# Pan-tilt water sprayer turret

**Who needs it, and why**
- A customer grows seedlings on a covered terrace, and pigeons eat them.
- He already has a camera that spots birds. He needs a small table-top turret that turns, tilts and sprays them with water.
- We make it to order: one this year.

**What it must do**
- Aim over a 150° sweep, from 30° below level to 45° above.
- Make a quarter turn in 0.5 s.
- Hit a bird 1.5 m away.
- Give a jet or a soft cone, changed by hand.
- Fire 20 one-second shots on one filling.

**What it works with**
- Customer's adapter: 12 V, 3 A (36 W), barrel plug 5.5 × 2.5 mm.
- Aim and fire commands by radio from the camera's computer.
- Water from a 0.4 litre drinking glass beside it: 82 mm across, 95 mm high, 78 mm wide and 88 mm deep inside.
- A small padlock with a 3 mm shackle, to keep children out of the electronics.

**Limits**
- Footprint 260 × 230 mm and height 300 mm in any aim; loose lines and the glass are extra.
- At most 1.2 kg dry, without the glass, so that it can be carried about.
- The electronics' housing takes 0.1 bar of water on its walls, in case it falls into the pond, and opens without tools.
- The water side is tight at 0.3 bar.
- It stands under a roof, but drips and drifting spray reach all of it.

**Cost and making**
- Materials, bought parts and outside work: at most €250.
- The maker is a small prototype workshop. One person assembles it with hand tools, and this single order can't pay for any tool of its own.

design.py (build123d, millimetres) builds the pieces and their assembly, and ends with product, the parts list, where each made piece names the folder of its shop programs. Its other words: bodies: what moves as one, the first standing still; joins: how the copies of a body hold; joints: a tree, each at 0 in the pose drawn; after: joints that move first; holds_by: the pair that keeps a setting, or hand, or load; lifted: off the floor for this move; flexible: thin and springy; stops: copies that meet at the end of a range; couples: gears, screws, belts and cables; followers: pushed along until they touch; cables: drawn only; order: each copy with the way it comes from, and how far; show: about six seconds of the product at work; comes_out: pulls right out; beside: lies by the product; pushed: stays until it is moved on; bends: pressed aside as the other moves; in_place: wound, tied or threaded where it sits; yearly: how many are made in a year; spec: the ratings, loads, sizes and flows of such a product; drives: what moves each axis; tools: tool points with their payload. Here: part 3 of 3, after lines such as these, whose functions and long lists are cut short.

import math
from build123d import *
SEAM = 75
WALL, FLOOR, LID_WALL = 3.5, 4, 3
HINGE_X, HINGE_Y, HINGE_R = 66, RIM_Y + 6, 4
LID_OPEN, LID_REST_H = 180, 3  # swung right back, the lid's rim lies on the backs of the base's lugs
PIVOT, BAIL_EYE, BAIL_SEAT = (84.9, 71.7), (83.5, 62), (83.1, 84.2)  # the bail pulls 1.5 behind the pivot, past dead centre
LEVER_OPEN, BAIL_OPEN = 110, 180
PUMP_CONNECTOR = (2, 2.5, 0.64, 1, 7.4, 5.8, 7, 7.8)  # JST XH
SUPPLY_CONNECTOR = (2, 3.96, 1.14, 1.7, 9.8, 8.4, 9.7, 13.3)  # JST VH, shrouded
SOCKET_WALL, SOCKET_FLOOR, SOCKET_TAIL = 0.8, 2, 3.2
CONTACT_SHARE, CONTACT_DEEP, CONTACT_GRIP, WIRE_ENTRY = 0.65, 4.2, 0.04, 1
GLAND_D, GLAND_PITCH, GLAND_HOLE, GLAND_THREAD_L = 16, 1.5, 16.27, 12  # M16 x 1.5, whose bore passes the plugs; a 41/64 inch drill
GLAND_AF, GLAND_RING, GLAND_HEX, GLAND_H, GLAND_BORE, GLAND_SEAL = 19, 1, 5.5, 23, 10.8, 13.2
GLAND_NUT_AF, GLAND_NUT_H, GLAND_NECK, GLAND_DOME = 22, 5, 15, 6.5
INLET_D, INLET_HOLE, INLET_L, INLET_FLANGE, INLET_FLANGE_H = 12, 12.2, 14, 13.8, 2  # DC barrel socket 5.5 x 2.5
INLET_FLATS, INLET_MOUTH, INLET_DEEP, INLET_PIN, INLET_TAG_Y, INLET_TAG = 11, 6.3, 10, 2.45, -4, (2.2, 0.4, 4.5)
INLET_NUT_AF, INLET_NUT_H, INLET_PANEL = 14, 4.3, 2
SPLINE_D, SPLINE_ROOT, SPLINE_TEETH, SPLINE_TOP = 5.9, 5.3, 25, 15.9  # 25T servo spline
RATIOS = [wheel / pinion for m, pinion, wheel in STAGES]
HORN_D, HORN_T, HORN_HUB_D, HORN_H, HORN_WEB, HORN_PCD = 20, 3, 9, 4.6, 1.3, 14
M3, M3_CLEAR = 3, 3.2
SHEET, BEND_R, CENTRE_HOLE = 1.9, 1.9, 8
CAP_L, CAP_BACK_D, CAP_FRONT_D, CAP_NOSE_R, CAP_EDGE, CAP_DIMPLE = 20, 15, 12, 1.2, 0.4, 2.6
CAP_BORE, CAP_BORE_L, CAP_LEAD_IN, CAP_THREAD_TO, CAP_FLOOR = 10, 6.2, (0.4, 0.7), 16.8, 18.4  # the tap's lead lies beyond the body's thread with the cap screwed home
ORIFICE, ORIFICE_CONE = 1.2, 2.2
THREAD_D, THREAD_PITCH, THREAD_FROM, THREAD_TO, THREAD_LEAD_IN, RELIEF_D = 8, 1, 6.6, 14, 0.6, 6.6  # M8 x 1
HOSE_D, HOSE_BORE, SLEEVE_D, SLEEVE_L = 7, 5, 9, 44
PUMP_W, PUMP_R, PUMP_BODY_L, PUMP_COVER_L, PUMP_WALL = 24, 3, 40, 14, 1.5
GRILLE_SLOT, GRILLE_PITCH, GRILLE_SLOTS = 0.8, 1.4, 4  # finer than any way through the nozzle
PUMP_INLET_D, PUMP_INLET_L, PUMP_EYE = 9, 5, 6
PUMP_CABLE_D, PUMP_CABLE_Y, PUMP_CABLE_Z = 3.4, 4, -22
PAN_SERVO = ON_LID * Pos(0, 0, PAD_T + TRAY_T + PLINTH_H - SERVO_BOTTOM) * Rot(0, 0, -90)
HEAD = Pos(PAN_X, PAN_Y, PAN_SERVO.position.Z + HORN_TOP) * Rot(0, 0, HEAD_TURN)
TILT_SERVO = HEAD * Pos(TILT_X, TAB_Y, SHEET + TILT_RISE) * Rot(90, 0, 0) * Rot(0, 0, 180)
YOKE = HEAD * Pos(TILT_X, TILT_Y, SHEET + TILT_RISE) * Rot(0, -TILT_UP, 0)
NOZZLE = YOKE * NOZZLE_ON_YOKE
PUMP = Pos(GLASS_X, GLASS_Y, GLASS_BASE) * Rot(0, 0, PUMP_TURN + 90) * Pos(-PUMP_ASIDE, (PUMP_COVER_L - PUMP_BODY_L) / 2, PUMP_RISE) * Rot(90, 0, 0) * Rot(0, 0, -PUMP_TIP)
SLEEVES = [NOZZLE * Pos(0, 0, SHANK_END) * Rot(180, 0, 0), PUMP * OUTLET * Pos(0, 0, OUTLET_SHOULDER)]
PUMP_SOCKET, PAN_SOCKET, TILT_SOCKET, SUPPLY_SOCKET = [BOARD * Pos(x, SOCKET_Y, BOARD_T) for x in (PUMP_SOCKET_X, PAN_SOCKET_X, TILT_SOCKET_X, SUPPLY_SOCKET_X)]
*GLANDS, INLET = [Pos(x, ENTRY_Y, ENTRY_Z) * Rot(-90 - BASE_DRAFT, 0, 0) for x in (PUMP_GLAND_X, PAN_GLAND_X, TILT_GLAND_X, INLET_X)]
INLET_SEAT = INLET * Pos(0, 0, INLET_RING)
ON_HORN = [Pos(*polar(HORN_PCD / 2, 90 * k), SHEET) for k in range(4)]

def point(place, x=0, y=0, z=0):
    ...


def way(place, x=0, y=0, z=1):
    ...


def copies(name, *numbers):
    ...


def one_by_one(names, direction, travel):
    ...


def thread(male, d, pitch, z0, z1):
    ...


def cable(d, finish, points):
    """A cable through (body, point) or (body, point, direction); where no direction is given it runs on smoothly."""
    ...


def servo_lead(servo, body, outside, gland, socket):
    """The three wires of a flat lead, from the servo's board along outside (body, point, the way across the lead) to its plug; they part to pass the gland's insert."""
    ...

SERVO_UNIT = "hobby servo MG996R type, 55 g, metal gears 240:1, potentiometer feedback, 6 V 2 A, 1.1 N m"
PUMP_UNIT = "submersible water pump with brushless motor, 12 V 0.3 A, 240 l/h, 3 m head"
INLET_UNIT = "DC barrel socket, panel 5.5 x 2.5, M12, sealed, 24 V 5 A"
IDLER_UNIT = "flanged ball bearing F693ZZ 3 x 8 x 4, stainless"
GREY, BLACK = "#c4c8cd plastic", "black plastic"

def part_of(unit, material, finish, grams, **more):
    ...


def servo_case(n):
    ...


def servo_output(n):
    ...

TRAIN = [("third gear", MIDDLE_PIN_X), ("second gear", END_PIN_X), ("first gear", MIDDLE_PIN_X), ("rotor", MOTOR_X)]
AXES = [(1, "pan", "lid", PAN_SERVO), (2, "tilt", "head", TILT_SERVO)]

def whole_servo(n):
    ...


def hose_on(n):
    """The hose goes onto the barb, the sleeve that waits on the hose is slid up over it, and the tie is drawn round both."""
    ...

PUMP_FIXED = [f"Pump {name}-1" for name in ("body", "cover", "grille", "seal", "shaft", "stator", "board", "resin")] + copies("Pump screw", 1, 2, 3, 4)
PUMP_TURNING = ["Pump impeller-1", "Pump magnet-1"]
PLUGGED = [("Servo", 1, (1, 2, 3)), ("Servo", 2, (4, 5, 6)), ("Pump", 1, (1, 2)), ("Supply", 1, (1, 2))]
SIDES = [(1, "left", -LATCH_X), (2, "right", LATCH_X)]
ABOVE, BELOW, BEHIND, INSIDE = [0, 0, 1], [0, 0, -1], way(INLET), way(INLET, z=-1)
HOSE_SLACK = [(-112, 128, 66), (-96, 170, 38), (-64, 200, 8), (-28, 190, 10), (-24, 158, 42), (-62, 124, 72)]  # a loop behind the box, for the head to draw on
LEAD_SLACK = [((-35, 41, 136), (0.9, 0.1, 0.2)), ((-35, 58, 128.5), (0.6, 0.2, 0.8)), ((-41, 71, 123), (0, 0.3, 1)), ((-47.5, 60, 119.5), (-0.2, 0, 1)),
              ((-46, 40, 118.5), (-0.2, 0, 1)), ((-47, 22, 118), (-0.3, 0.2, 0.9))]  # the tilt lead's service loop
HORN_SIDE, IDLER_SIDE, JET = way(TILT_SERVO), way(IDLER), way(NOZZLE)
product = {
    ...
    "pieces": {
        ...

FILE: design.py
        "Gland nut": part_of("gland locknut M16 x 1.5, nylon", "pa6", "light grey plastic", 1.2, threads=thread(False, GLAND_D, GLAND_PITCH, -WALL, -WALL - GLAND_NUT_H)),
        "Power inlet": part_of(INLET_UNIT, "pa6, glass-filled", BLACK, 2.01, threads=thread(True, INLET_D, 1, -INLET_L, 0)),
        "Power inlet washer": part_of(INLET_UNIT, "rubber EPDM", "black rubber", 0.05),
        "Power inlet contacts": part_of(INLET_UNIT, "brass, nickel-plated", "nickel", 0.55),
        "Power inlet nut": part_of(INLET_UNIT, "brass, nickel-plated", "nickel", 2.07, threads=thread(False, INLET_D, 1, -INLET_PANEL - INLET_NUT_H, -INLET_PANEL)),
        "Dowel": {"bought": "ISO2338 3x8", "material": "stainless steel", "finish": "stainless steel"},  # set with epoxy
        "Pad": {"folder": "pad", "material": "foam", "finish": "black rubber"},  # double-sided foam tape, which is its own glue
        "Tray": {"folder": "tray", "material": "PETG", "finish": "clear"},
        "Servo top cover": part_of(SERVO_UNIT, "pa6, glass-filled", BLACK, 5),
        "Servo middle case": part_of(SERVO_UNIT, "pa6, glass-filled", BLACK, 6),
        "Servo bottom cover": part_of(SERVO_UNIT, "pa6, glass-filled", BLACK, 2.2),
        "Servo case screw": part_of(SERVO_UNIT, "steel", "zinc steel", 0.7),
        "Servo grommet": part_of(SERVO_UNIT, "rubber", "black rubber", 0.1),
        "Servo board": part_of(SERVO_UNIT, "FR4", "green plastic", 1.8),
        "Servo potentiometer": part_of(SERVO_UNIT, "pa6", "dark green plastic", 1.2),
        "Servo wiper": part_of(SERVO_UNIT, "pom", "white plastic", 0.2),
        "Servo motor": part_of(SERVO_UNIT, "steel", "zinc steel", 10.5),
        "Servo rotor": part_of(SERVO_UNIT, "steel", "copper", 6.5),
        "Servo first gear": part_of(SERVO_UNIT, "brass", "brass", 2.1),
        "Servo second gear": part_of(SERVO_UNIT, "brass", "brass", 3.3),
        "Servo third gear": part_of(SERVO_UNIT, "steel", "steel", 3),
        "Servo middle pin": part_of(SERVO_UNIT, "steel", "steel", 0.2),
        "Servo end pin": part_of(SERVO_UNIT, "steel", "steel", 0.15),
        "Servo bush": part_of(SERVO_UNIT, "brass", "brass", 0.75),
        "Servo output": part_of(SERVO_UNIT, "brass", "brass", 9.2, threads=thread(False, M3, 0.5, SPLINE_TOP, SPLINE_TOP - 6)),
        "Horn": part_of("servo disc horn 25T, 20 mm, four M3 on a 14 mm circle, aluminium", "aluminium 6061-T6", "aluminium", 2.3,
                        threads=[{"male": False, "d": M3, "pitch": 0.5, "from": point(at, z=-SHEET), "to": point(at, z=-SHEET - HORN_T)} for at in ON_HORN]),
        "Centre screw": {"bought": "ISO7380 M3x5", "material": "stainless steel", "finish": "blackened steel"},  # fitted with thread lock
        "Horn screw": {"bought": "ISO7380 M3x6", "material": "stainless steel", "finish": "blackened steel"},  # fitted with thread lock
        "Servo bracket": {"folder": "servo_bracket", "material": "aluminium 5052-H32", "finish": "black anodised"},
        "Ear eyelet": part_of("flanged servo mounting eyelet 4.3 x 3.1 x 2.4, stainless", "stainless steel", "stainless steel", 0.2),
        "Ear screw": {"bought": "ISO7045 M3x10", "finish": "stainless steel"},
        "Ear nut": {"bought": "ISO10511 M3", "finish": "stainless steel"},
        "Clinch nut": {"bought": "CLINCH M3"},
        "Idler bearing inner ring": part_of(IDLER_UNIT, "stainless steel", "steel", 0.3),
        "Idler bearing outer ring": part_of(IDLER_UNIT, "stainless steel", "steel", 0.6),
        "Idler screw": {"bought": "ISO7045 M3x8", "finish": "stainless steel"},  # fitted with thread lock
        "U bracket": {"folder": "u_bracket", "material": "aluminium 5052-H32", "finish": "black anodised"},
        "Nozzle tie": part_of("cable tie 2.5 x 100, nylon, 80 N", "pa66", "white plastic", 0.2, flexible=True),
        "Tail tie": part_of("cable tie 2.5 x 100, black nylon, 80 N", "pa66", BLACK, 0.2, flexible=True),
        "Nozzle body": {"folder": "nozzle_body", "material": "acetal (POM)", "finish": BLACK, "threads": thread(True, THREAD_D, THREAD_PITCH, THREAD_TO, THREAD_FROM)},
        "Nozzle O-ring": {"bought": "ORING 7.5x1.5", "material": "rubber EPDM"},
        "Nozzle cap": {"folder": "nozzle_cap", "material": "PP", "finish": "#e8582a plastic", "threads": thread(False, THREAD_D, THREAD_PITCH, CAP_BORE_L, CAP_THREAD_TO)},
        "Hose end": part_of("silicone hose 7 x 5", "silicone", "clear", 1),  # the two ends of the one hose, whose free length stands among the cables
        "Sleeve": {"folder": "sleeve", "material": "rubber EPDM", "finish": "black rubber"},
        "Sleeve tie": part_of("cable tie 2.5 x 100, black nylon, 80 N", "pa66", BLACK, 0.2, flexible=True),
        "Tumbler": part_of("glass tumbler 82 x 95, 0.4 l", "glass", "clear", 195),
        "Pump body": part_of(PUMP_UNIT, "ABS", BLACK, 7),
        "Pump cover": part_of(PUMP_UNIT, "ABS", BLACK, 7),
        "Pump grille": part_of(PUMP_UNIT, "ABS", BLACK, 0.3),
        "Pump screw": part_of(PUMP_UNIT, "stainless steel", "stainless steel", 0.4),
        "Pump seal": part_of(PUMP_UNIT, "rubber EPDM", "black rubber", 0.1),
        "Pump shaft": part_of(PUMP_UNIT, "stainless steel", "stainless steel", 0.4),
        "Pump impeller": part_of(PUMP_UNIT, "pom", "white plastic", 0.6),
        "Pump magnet": part_of(PUMP_UNIT, "ferrite", "dark grey plastic", 3.6),
        "Pump stator": part_of(PUMP_UNIT, "steel", "copper", 8),
        "Pump board": part_of(PUMP_UNIT, "FR4", "green plastic", 0.7),
        "Pump resin": part_of(PUMP_UNIT, "epoxy", BLACK, 18),
    },
    "bodies": {
        "box": ["Box base-1"],  # tumbler and pump count with it, though they stand loose beside it
        "lid": ["Lid-1", "Gasket-1", "Dowel-1", "Dowel-2", "Pad-1", "Pad-2", "Tray-1", *servo_case(1)],
        **{f"{side} lever": [f"Latch lever-{n}"] for n, side, x in SIDES},
        **{f"{side} bail": [f"Latch bail-{n}"] for n, side, x in SIDES},
        "head": [*servo_output(1), "Horn-1", "Centre screw-1", *copies("Horn screw", 1, 2, 3, 4), "Servo bracket-1", *servo_case(2), *copies("Ear eyelet", 1, 2, 3, 4),
                 *copies("Ear screw", 1, 2, 3, 4), *copies("Ear nut", 1, 2, 3, 4), "Clinch nut-1", "Idler bearing inner ring-1", "Idler screw-1"],
        "yoke": [*servo_output(2), "Horn-2", "Centre screw-2", *copies("Horn screw", 5, 6, 7, 8), "U bracket-1", "Idler bearing outer ring-1",
                 "Nozzle tie-1", "Tail tie-1", "Nozzle body-1", "Nozzle O-ring-1", "Hose end-1", "Sleeve-1", "Sleeve tie-1"],
        "cap": ["Nozzle cap-1"],
        **{f"{axis} {name}": [f"Servo {name}-{n}"] for n, axis, on, servo in AXES for name, x in TRAIN},
        "impeller": PUMP_TURNING,
    },
    "joins": [
        *[[f"{pin} pin-{n}", "Box base-1", "press"] for pin in ("Hinge", "Latch") for n in (1, 2)],
        ["Gasket-1", "Lid-1", "glue"],
        *[[f"Dowel-{n}", "Lid-1", "glue"] for n in (1, 2)],
        *[[f"Pad-{n}", other, "glue"] for n in (1, 2) for other in ("Lid-1", "Tray-1")],
        ["Servo bottom cover-1", "Tray-1", "glue"],
        *[[f"{name} socket pin-{k}", "Controller board-1", "solder"] for name, n, poles in PLUGGED for k in poles],
        *[[f"{name} plug contact-{k}", f"{name} socket pin-{k}", "press"] for name, n, poles in PLUGGED for k in poles],  # sprung contacts, which pull off again
        ["Clinch nut-1", "Servo bracket-1", "press"],
        ["Idler bearing outer ring-1", "U bracket-1", "glue"],  # retaining compound
        ["Nozzle tie-1", "Nozzle body-1", "tie"],
        ["Nozzle tie-1", "U bracket-1", "tie"],
        ["Tail tie-1", "Nozzle body-1", "tie"],
        ["Tail tie-1", "U bracket-1", "tie"],
        ["Hose end-1", "Nozzle body-1", "press"],
        ["Hose end-2", "Pump cover-1", "press"],
        *[[f"Sleeve-{n}", f"Hose end-{n}", "press"] for n in (1, 2)],
        *[[f"Sleeve tie-{n}", f"Sleeve-{n}", "tie"] for n in (1, 2)],
        ["Pump body-1", "Tumbler-1", "rests"],
    ],
    "joints": [
        {"name": "pan", "type": "hinge", "on": "lid", "moves": "head", "at": point(HEAD), "axis": ABOVE, "range": [-90, 90]},
        {"name": "tilt", "type": "hinge", "on": "head", "moves": "yoke", "at": point(YOKE), "axis": HORN_SIDE, "range": [-100, 50]},  # at 50 the hose still bends clear of the lid
        *[{"name": f"{axis} {name}", "type": "hinge", "on": on, "moves": f"{axis} {name}", "at": point(servo, x), "axis": way(servo)} for n, axis, on, servo in AXES for name, x in TRAIN],
        {"name": "impeller", "type": "hinge", "on": "box", "moves": "impeller", "at": point(PUMP), "axis": way(PUMP)},
        {"name": "cap", "type": "screw", "on": "yoke", "moves": "cap", "at": point(NOZZLE), "axis": JET, "pitch": THREAD_PITCH, "range": [-360, 14 * 360], "comes_out": True, "holds_by": ["Nozzle O-ring-1", "Nozzle cap-1"]},
        # a shut lever lies past dead centre, where the sprung bail keeps it: 5 N at its tip open it
        *[{"name": f"{side} lever", "type": "hinge", "on": "box", "moves": f"{side} lever", "at": [x, -PIVOT[0], PIVOT[1]], "axis": [-1, 0, 0], "range": [0, LEVER_OPEN], "holds_by": [f"Latch bail-{n}", "Lid-1"]} for n, side, x in SIDES],
        *[{"name": f"{side} bail", "type": "hinge", "on": f"{side} lever", "moves": f"{side} bail", "at": [x, -BAIL_EYE[0], BAIL_EYE[1]], "axis": [1, 0, 0], "range": [0, BAIL_OPEN]} for n, side, x in SIDES],
        # the lid swings freely; on a table the turret touches down at about 135, and the box is lifted for the rest
        {"name": "lid", "type": "hinge", "on": "box", "moves": "lid", "at": [0, HINGE_Y, SEAM], "axis": [-1, 0, 0], "range": [0, LID_OPEN], "holds_by": "hand", "lifted": True,
         "after": {"left lever": LEVER_OPEN, "right lever": LEVER_OPEN, "left bail": BAIL_OPEN, "right bail": BAIL_OPEN}},
    ],
    "followers": [{"joint": f"{side} bail", "between": [f"Latch bail-{n}", "Lid-1"], "pushed": True} for n, side, x in SIDES],
    "bends": [[f"Latch bail-{n}", "Lid-1"] for n, side, x in SIDES],
    "stops": [
        {"joint": "lid", "at": LID_OPEN, "between": ["Lid-1", "Box base-1"]},
        {"joint": "cap", "at": -360, "between": ["Nozzle cap-1", "Nozzle body-1"]},
        *[{"joint": f"{side} lever", "at": 0, "between": [f"Latch lever-{n}", "Box base-1"]} for n, side, x in SIDES],
        *[{"joint": f"{side} lever", "at": LEVER_OPEN, "between": [f"Latch lever-{n}", "Lid-1"]} for n, side, x in SIDES],
    ],
    "couples": [
        {"follows": f"{axis} {name}", "drive": f"{axis} {TRAIN[k - 1][0]}" if k else axis, "ratio": -RATIOS[3 - k], "between": [f"Servo {name}-{n}", f"Servo {TRAIN[k - 1][0] if k else 'output'}-{n}"]}
        for n, axis, on, servo in AXES for k, (name, x) in enumerate(TRAIN)
    ],
    "drives": [
        *[{"joint": axis, "by": [f"Servo motor-{n}", f"Servo rotor-{n}"], "rated": 0.35, "peak": 1.1, "speed": 350} for n, axis, on, servo in AXES],
        {"joint": "impeller", "by": ["Pump stator-1", "Pump magnet-1"], "rated": 0.002, "peak": 0.004, "speed": 60000},
    ],
    "tools": [{"on": "Nozzle cap-1", "at": point(NOZZLE, z=CAP_L), "payload_kg": 0.03}],
    # Rails
    #   12 V 3 A: an adapter outside the box > power inlet > red and black wires > supply plug > 3 A fuse and polarity guard on the board
    #   6 V 5 A: the board's step-down converter > a resettable fuse for each servo, which trips at 2.8 A > its 3 A socket; 2 A each at stall
    #   3.3 V 0.4 A: the board's regulator > radio controller
    # Pan and tilt servo: brown (ground), red (6 V) and orange (50 Hz pulse) wires, 0.6 m long, to the driver board in each case, which drives its motor and reads its potentiometer
    # Pump, 12 V 0.3 A: two-core cable from the pump socket, behind a resettable fuse that trips at 1 A, switched by the board's low-side MOSFET, with a flyback diode
    # There is no brake and no stop button: pulling the adapter's plug cuts all three drives
    "cables": [
        *servo_lead(PAN_SERVO, "lid", [
            ("lid", (-20, -17, 117), (-0.87, 0.5, 0)), ("lid", (-25, -20, 126), (-0.6, 0.8, 0.1)), ("lid", (-34, -20, 129.5), (-0.1, 0.9, 0.4)), ("lid", (-44, -18, 126.5), (-0.3, 0.6, 0.7)),
            ("lid", (-53, -15, 119.5), (-0.4, 0.5, 0.7)), ("lid", (-63, -12, 111), (-0.3, 0.5, 0.8)), ("lid", (-74, -8, 108.5), (0.2, 0.6, 0.8)), ("lid", (-86, -2, 110), (0.3, 0.6, 0.7)),
            ("lid", (-97, 5, 109.5), (0.3, 0.8, 0.5)), ("lid", (-104, 13, 100), (0, 0.8, 0.6)), ("lid", (-105.5, 32, 88), (0, 0.3, 1)), ("lid", (-105.5, 66, 86.5), (0, 0, 1)),
            ("box", (-98, 112, 52), (0.5, 0.5, 0.7)), ("box", (-46, 133, 33), (0, -1, 0.3)), ("box", (-19, 116, 37), (-0.9, -0.4, 0))], GLANDS[1], PAN_SOCKET),
        # a free loop of 130 lies behind the pan servo, of which the head draws 115 at the end of its range; its points go with the lid
        *servo_lead(TILT_SERVO, "head", [
            ("head", (-33, 33.5, 161), (0.8, -0.6, 0)), ("head", (-34.5, 34, 149), (0.8, -0.5, -0.1)), *[("lid", at, across) for at, across in LEAD_SLACK],
            ("lid", (-55, 11, 114.5), (-0.3, 0.6, 0.7)), ("lid", (-65, 6, 109.5), (-0.2, 0.7, 0.7)), ("lid", (-77, 5, 107.5), (0.1, 0.9, 0.4)), ("lid", (-90, 10, 109), (0.4, 0.8, 0.4)),
            ("lid", (-100, 17, 108), (0.3, 0.8, 0.5)), ("lid", (-103.5, 26, 99), (0, 0.6, 0.8)), ("lid", (-103, 44, 93), (0, 0.2, 1)), ("lid", (-103, 68, 92), (0, 0, 1)),
            ("box", (-94, 120, 58), (0.5, 0.5, 0.7)), ("box", (-30, 145, 33), (0, -1, 0.3)), ("box", (15, 120, 37), (-0.9, -0.4, 0))], GLANDS[2], TILT_SOCKET),
        # one sheath up to the plug, where its two cores part to the contacts
        cable(PUMP_CABLE_D, "black rubber", [
            *[("box", point(PUMP, x, PUMP_CABLE_Y, PUMP_CABLE_Z), way(PUMP, 1, 0, 0)) for x in (5.5, PUMP_W / 2 + 2)],
            *[("box", at) for at in ((-222, 42, 22), (-216, 49, 34), (-210, 47, 51), (-211, 40, 70), (-213, 31, 89), (-201, 26, 105), (-182, 22, 110.5), (-165, 20, 103), (-158, 17, 84), (-163, 15, 58), (-175, 30, 41),
                                     (-188, 54, 43), (-185, 64, 58), (-173, 69, 68), (-159, 74, 72), (-149, 81, 63), (-140, 90, 48), (-116, 108, 32), (-74, 122, 31), (-53, 115, 39))],
            *[("box", point(GLANDS[0], z=z), INSIDE) for z in (GLAND_H + 2, -GLAND_THREAD_L - 1)],
            ("box", point(PUMP_SOCKET, -23, 18, 24)), ("box", point(PUMP_SOCKET, -11, 3, 29)), ("box", point(PUMP_SOCKET, z=SOCKET_FLOOR + PUMP_CONNECTOR[-1] + 2), BELOW),
            ("box", point(PUMP_SOCKET, z=SOCKET_FLOOR + PUMP_CONNECTOR[-1]), BELOW)]),
        *[cable(1.8, finish, [
            ("box", point(INLET_SEAT, 0, tag, -INLET_L - INLET_TAG[2]), INSIDE), ("box", point(SUPPLY_SOCKET, 11 + pole, 10, 28 - tag)),
            *[("box", point(SUPPLY_SOCKET, pole, 0, SOCKET_FLOOR + SUPPLY_CONNECTOR[-1] + z), BELOW) for z in (2, -WIRE_ENTRY)]])
          for finish, tag, pole in (("red plastic", 0, SUPPLY_CONNECTOR[1] / 2), (BLACK, INLET_TAG_Y, -SUPPLY_CONNECTOR[1] / 2))],
        # silicone hose 7 x 5; between the sleeves it lies free, though its points go with box and yoke
        cable(HOSE_D, "clear", [
            ("box", point(SLEEVES[1], z=SLEEVE_L), way(SLEEVES[1])),
            *[("box", at) for at in ((-198, 23, 99.5), (-179, 48, 100.5), (-156, 76, 83), (-136, 96, 69))],
            *[("box", at) for at in HOSE_SLACK],
            ("box", (-90, 106, 105), (0.25, -0.1, 1)), ("yoke", (-98, 70, 200), (0.15, -0.6, 0.8)),
            ("yoke", point(SLEEVES[0], z=SLEEVE_L), JET)]),
    ],
    "order": [
        {"put": ["Box base-1"]},
        {"group": "grid", "steps": [
            {"put": ["Grid plate-1"]},
            {"put": copies("Standoff", 1, 2, 3, 4), "from": ABOVE, "travel": 10},
            {"put": copies("Standoff screw", 1, 2, 3, 4), "from": BELOW, "travel": 12}]},
        {"put": ["@grid"], "from": ABOVE, "travel": 80},
        {"put": copies("Grid screw", 1, 2), "from": ABOVE, "travel": 80},
        {"group": "board", "steps": [
            {"put": ["Controller board-1"]},
            *[{"put": [f"{name} socket-{n}", *copies(f"{name} socket pin", *poles)], "from": ABOVE, "travel": 10} for name, n, poles in PLUGGED]]},
        {"put": ["@board"], "from": ABOVE, "travel": 65},
        {"put": copies("Board screw", 1, 2, 3, 4), "from": ABOVE, "travel": 65},
        *[{"put": [f"Gland-{n}", f"Gland washer-{n}"], "from": BEHIND, "travel": 35} for n in (1, 2, 3)],
        {"put": ["Power inlet-1", "Power inlet contacts-1", "Power inlet washer-1"], "from": BEHIND, "travel": 45},
        {"put": [*copies("Gland nut", 1, 2, 3), "Power inlet nut-1"], "path": [[0, -18, 0.63], [0, 0, 50]]},
        {"group": "bracket", "steps": [{"put": ["Servo bracket-1"]}, {"put": ["Clinch nut-1"], "from": IDLER_SIDE, "travel": 8}]},
        {"group": "nozzle", "steps": [
            {"put": ["Nozzle body-1"]},
            {"put": ["Nozzle O-ring-1"], "from": JET, "travel": 22},
            {"put": ["Nozzle cap-1"], "from": JET, "travel": 24},
            *hose_on(1)]},

        # the turret is built on the loose lid; each servo is centred under power before its horn goes on, and the controller trims the rest of a tooth
        {"group": "lid", "steps": [
            {"put": ["Lid-1"]},
            {"put": ["Gasket-1"], "from": BELOW, "travel": 12},
            {"put": copies("Dowel", 1, 2), "from": ABOVE, "travel": 10},
            {"put": copies("Pad", 1, 2), "from": ABOVE, "travel": 10},
            {"put": ["Tray-1"], "from": ABOVE, "travel": 10},
            {"put": whole_servo(1), "from": ABOVE, "travel": 15},
            {"put": ["Horn-1"], "from": ABOVE, "travel": 10},
            {"put": ["Centre screw-1"], "from": ABOVE, "travel": 12},
            {"put": ["@bracket"], "from": ABOVE, "travel": 10},
            {"put": copies("Horn screw", 1, 2, 3, 4), "from": ABOVE, "travel": 35},
            {"put": whole_servo(2), "from": ABOVE, "travel": 30},
            {"put": copies("Ear eyelet", 1, 2, 3, 4), "from": HORN_SIDE, "travel": 20},
            {"put": copies("Ear screw", 1, 2, 3, 4), "from": HORN_SIDE, "travel": 25},
            *one_by_one(copies("Ear nut", 2, 4, 1, 3), IDLER_SIDE, 40),
            {"put": ["Horn-2"], "from": HORN_SIDE, "travel": 10},
            {"put": ["U bracket-1"], "from": way(YOKE), "travel": 35},
            {"put": [*copies("Horn screw", 5, 6, 7, 8), "Centre screw-2"], "from": HORN_SIDE, "travel": 12},
            {"put": ["Idler bearing inner ring-1", "Idler bearing outer ring-1"], "from": IDLER_SIDE, "travel": 10},
            {"put": ["Idler screw-1"], "from": IDLER_SIDE, "travel": 12},
            {"put": ["@nozzle"], "from": way(YOKE), "travel": 15},
            {"put": ["Nozzle tie-1", "Tail tie-1"], "in_place": "tied"}]},
        {"put": ["Tumbler-1"], "from": ABOVE, "travel": 20},
        {"group": "pump", "steps": [{"put": PUMP_FIXED + PUMP_TURNING}, *hose_on(2)]},
        {"put": ["@pump"], "from": ABOVE, "travel": 95},
        # with the lid beside the open box, each lead's plug passes its dome nut and empty gland and goes into its socket; then insert and dome nut are closed on the lead
        *[{"put": [f"{name} plug-{n}", *copies(f"{name} plug contact", *poles)], "from": ABOVE, "travel": 60} for name, n, poles in PLUGGED],
        {"put": ["Round gland insert-1", *copies("Flat gland insert", 1, 2)], "from": BEHIND, "travel": 25},
        {"put": copies("Gland dome nut", 1, 2, 3), "from": BEHIND, "travel": 25},
        {"put": ["@lid"], "from": ABOVE, "travel": 20},
        *[{"put": [f"Hinge pin-{n}"], "from": [2 * n - 3, 0, 0], "travel": 65} for n in (1, 2)],
        {"put": copies("Latch lever", 1, 2), "from": [0, -1, 0], "travel": 20},
        *[{"put": [f"Latch pin-{n}"], "from": [2 * n - 3, 0, 0], "travel": 50} for n in (1, 2)],
        {"put": copies("Latch bail", 1, 2), "in_place": "opened"},
    ],
    "show": [
        {"move": {"pan": -75, "tilt": 20}, "seconds": 1.2},
        {"move": {"impeller": 1800, "pan": -60, "tilt": 28}, "seconds": 0.8, "steady": True},
        {"move": {"pan": 40, "tilt": -30}, "seconds": 1.4},
        {"move": {"impeller": 3600, "pan": 28, "tilt": -15}, "seconds": 0.8, "steady": True},
        {"move": {"pan": -20, "tilt": 48}, "seconds": 1},
        {"move": {"pan": 0, "tilt": 0}, "seconds": 0.8},
    ],
    "beside": ["Tumbler-1"],
    "spec": {
        "grams": 900,
        "volts": 12, "watts": 36,
        "loads": [{"in": "Lid-1", "bar": 0.1}],  # 1 m of water on the walls of the box; the servos on it are unsealed
        "flows": [  # one way from grille to orifice, given in two parts because the hose lies between them
            {"of": "water", "bar": 0.3, "in": point(PUMP, 0, GRILLE_PITCH / 2, PUMP_COVER_L + PUMP_INLET_L + 0.7), "out": point(SLEEVES[1], z=SLEEVE_L - 1), "bore": ORIFICE},
            {"of": "water", "bar": 0.3, "in": point(SLEEVES[0], z=SLEEVE_L - 1), "out": point(NOZZLE, z=CAP_L - 0.6), "bore": ORIFICE},
        ],
    },
}
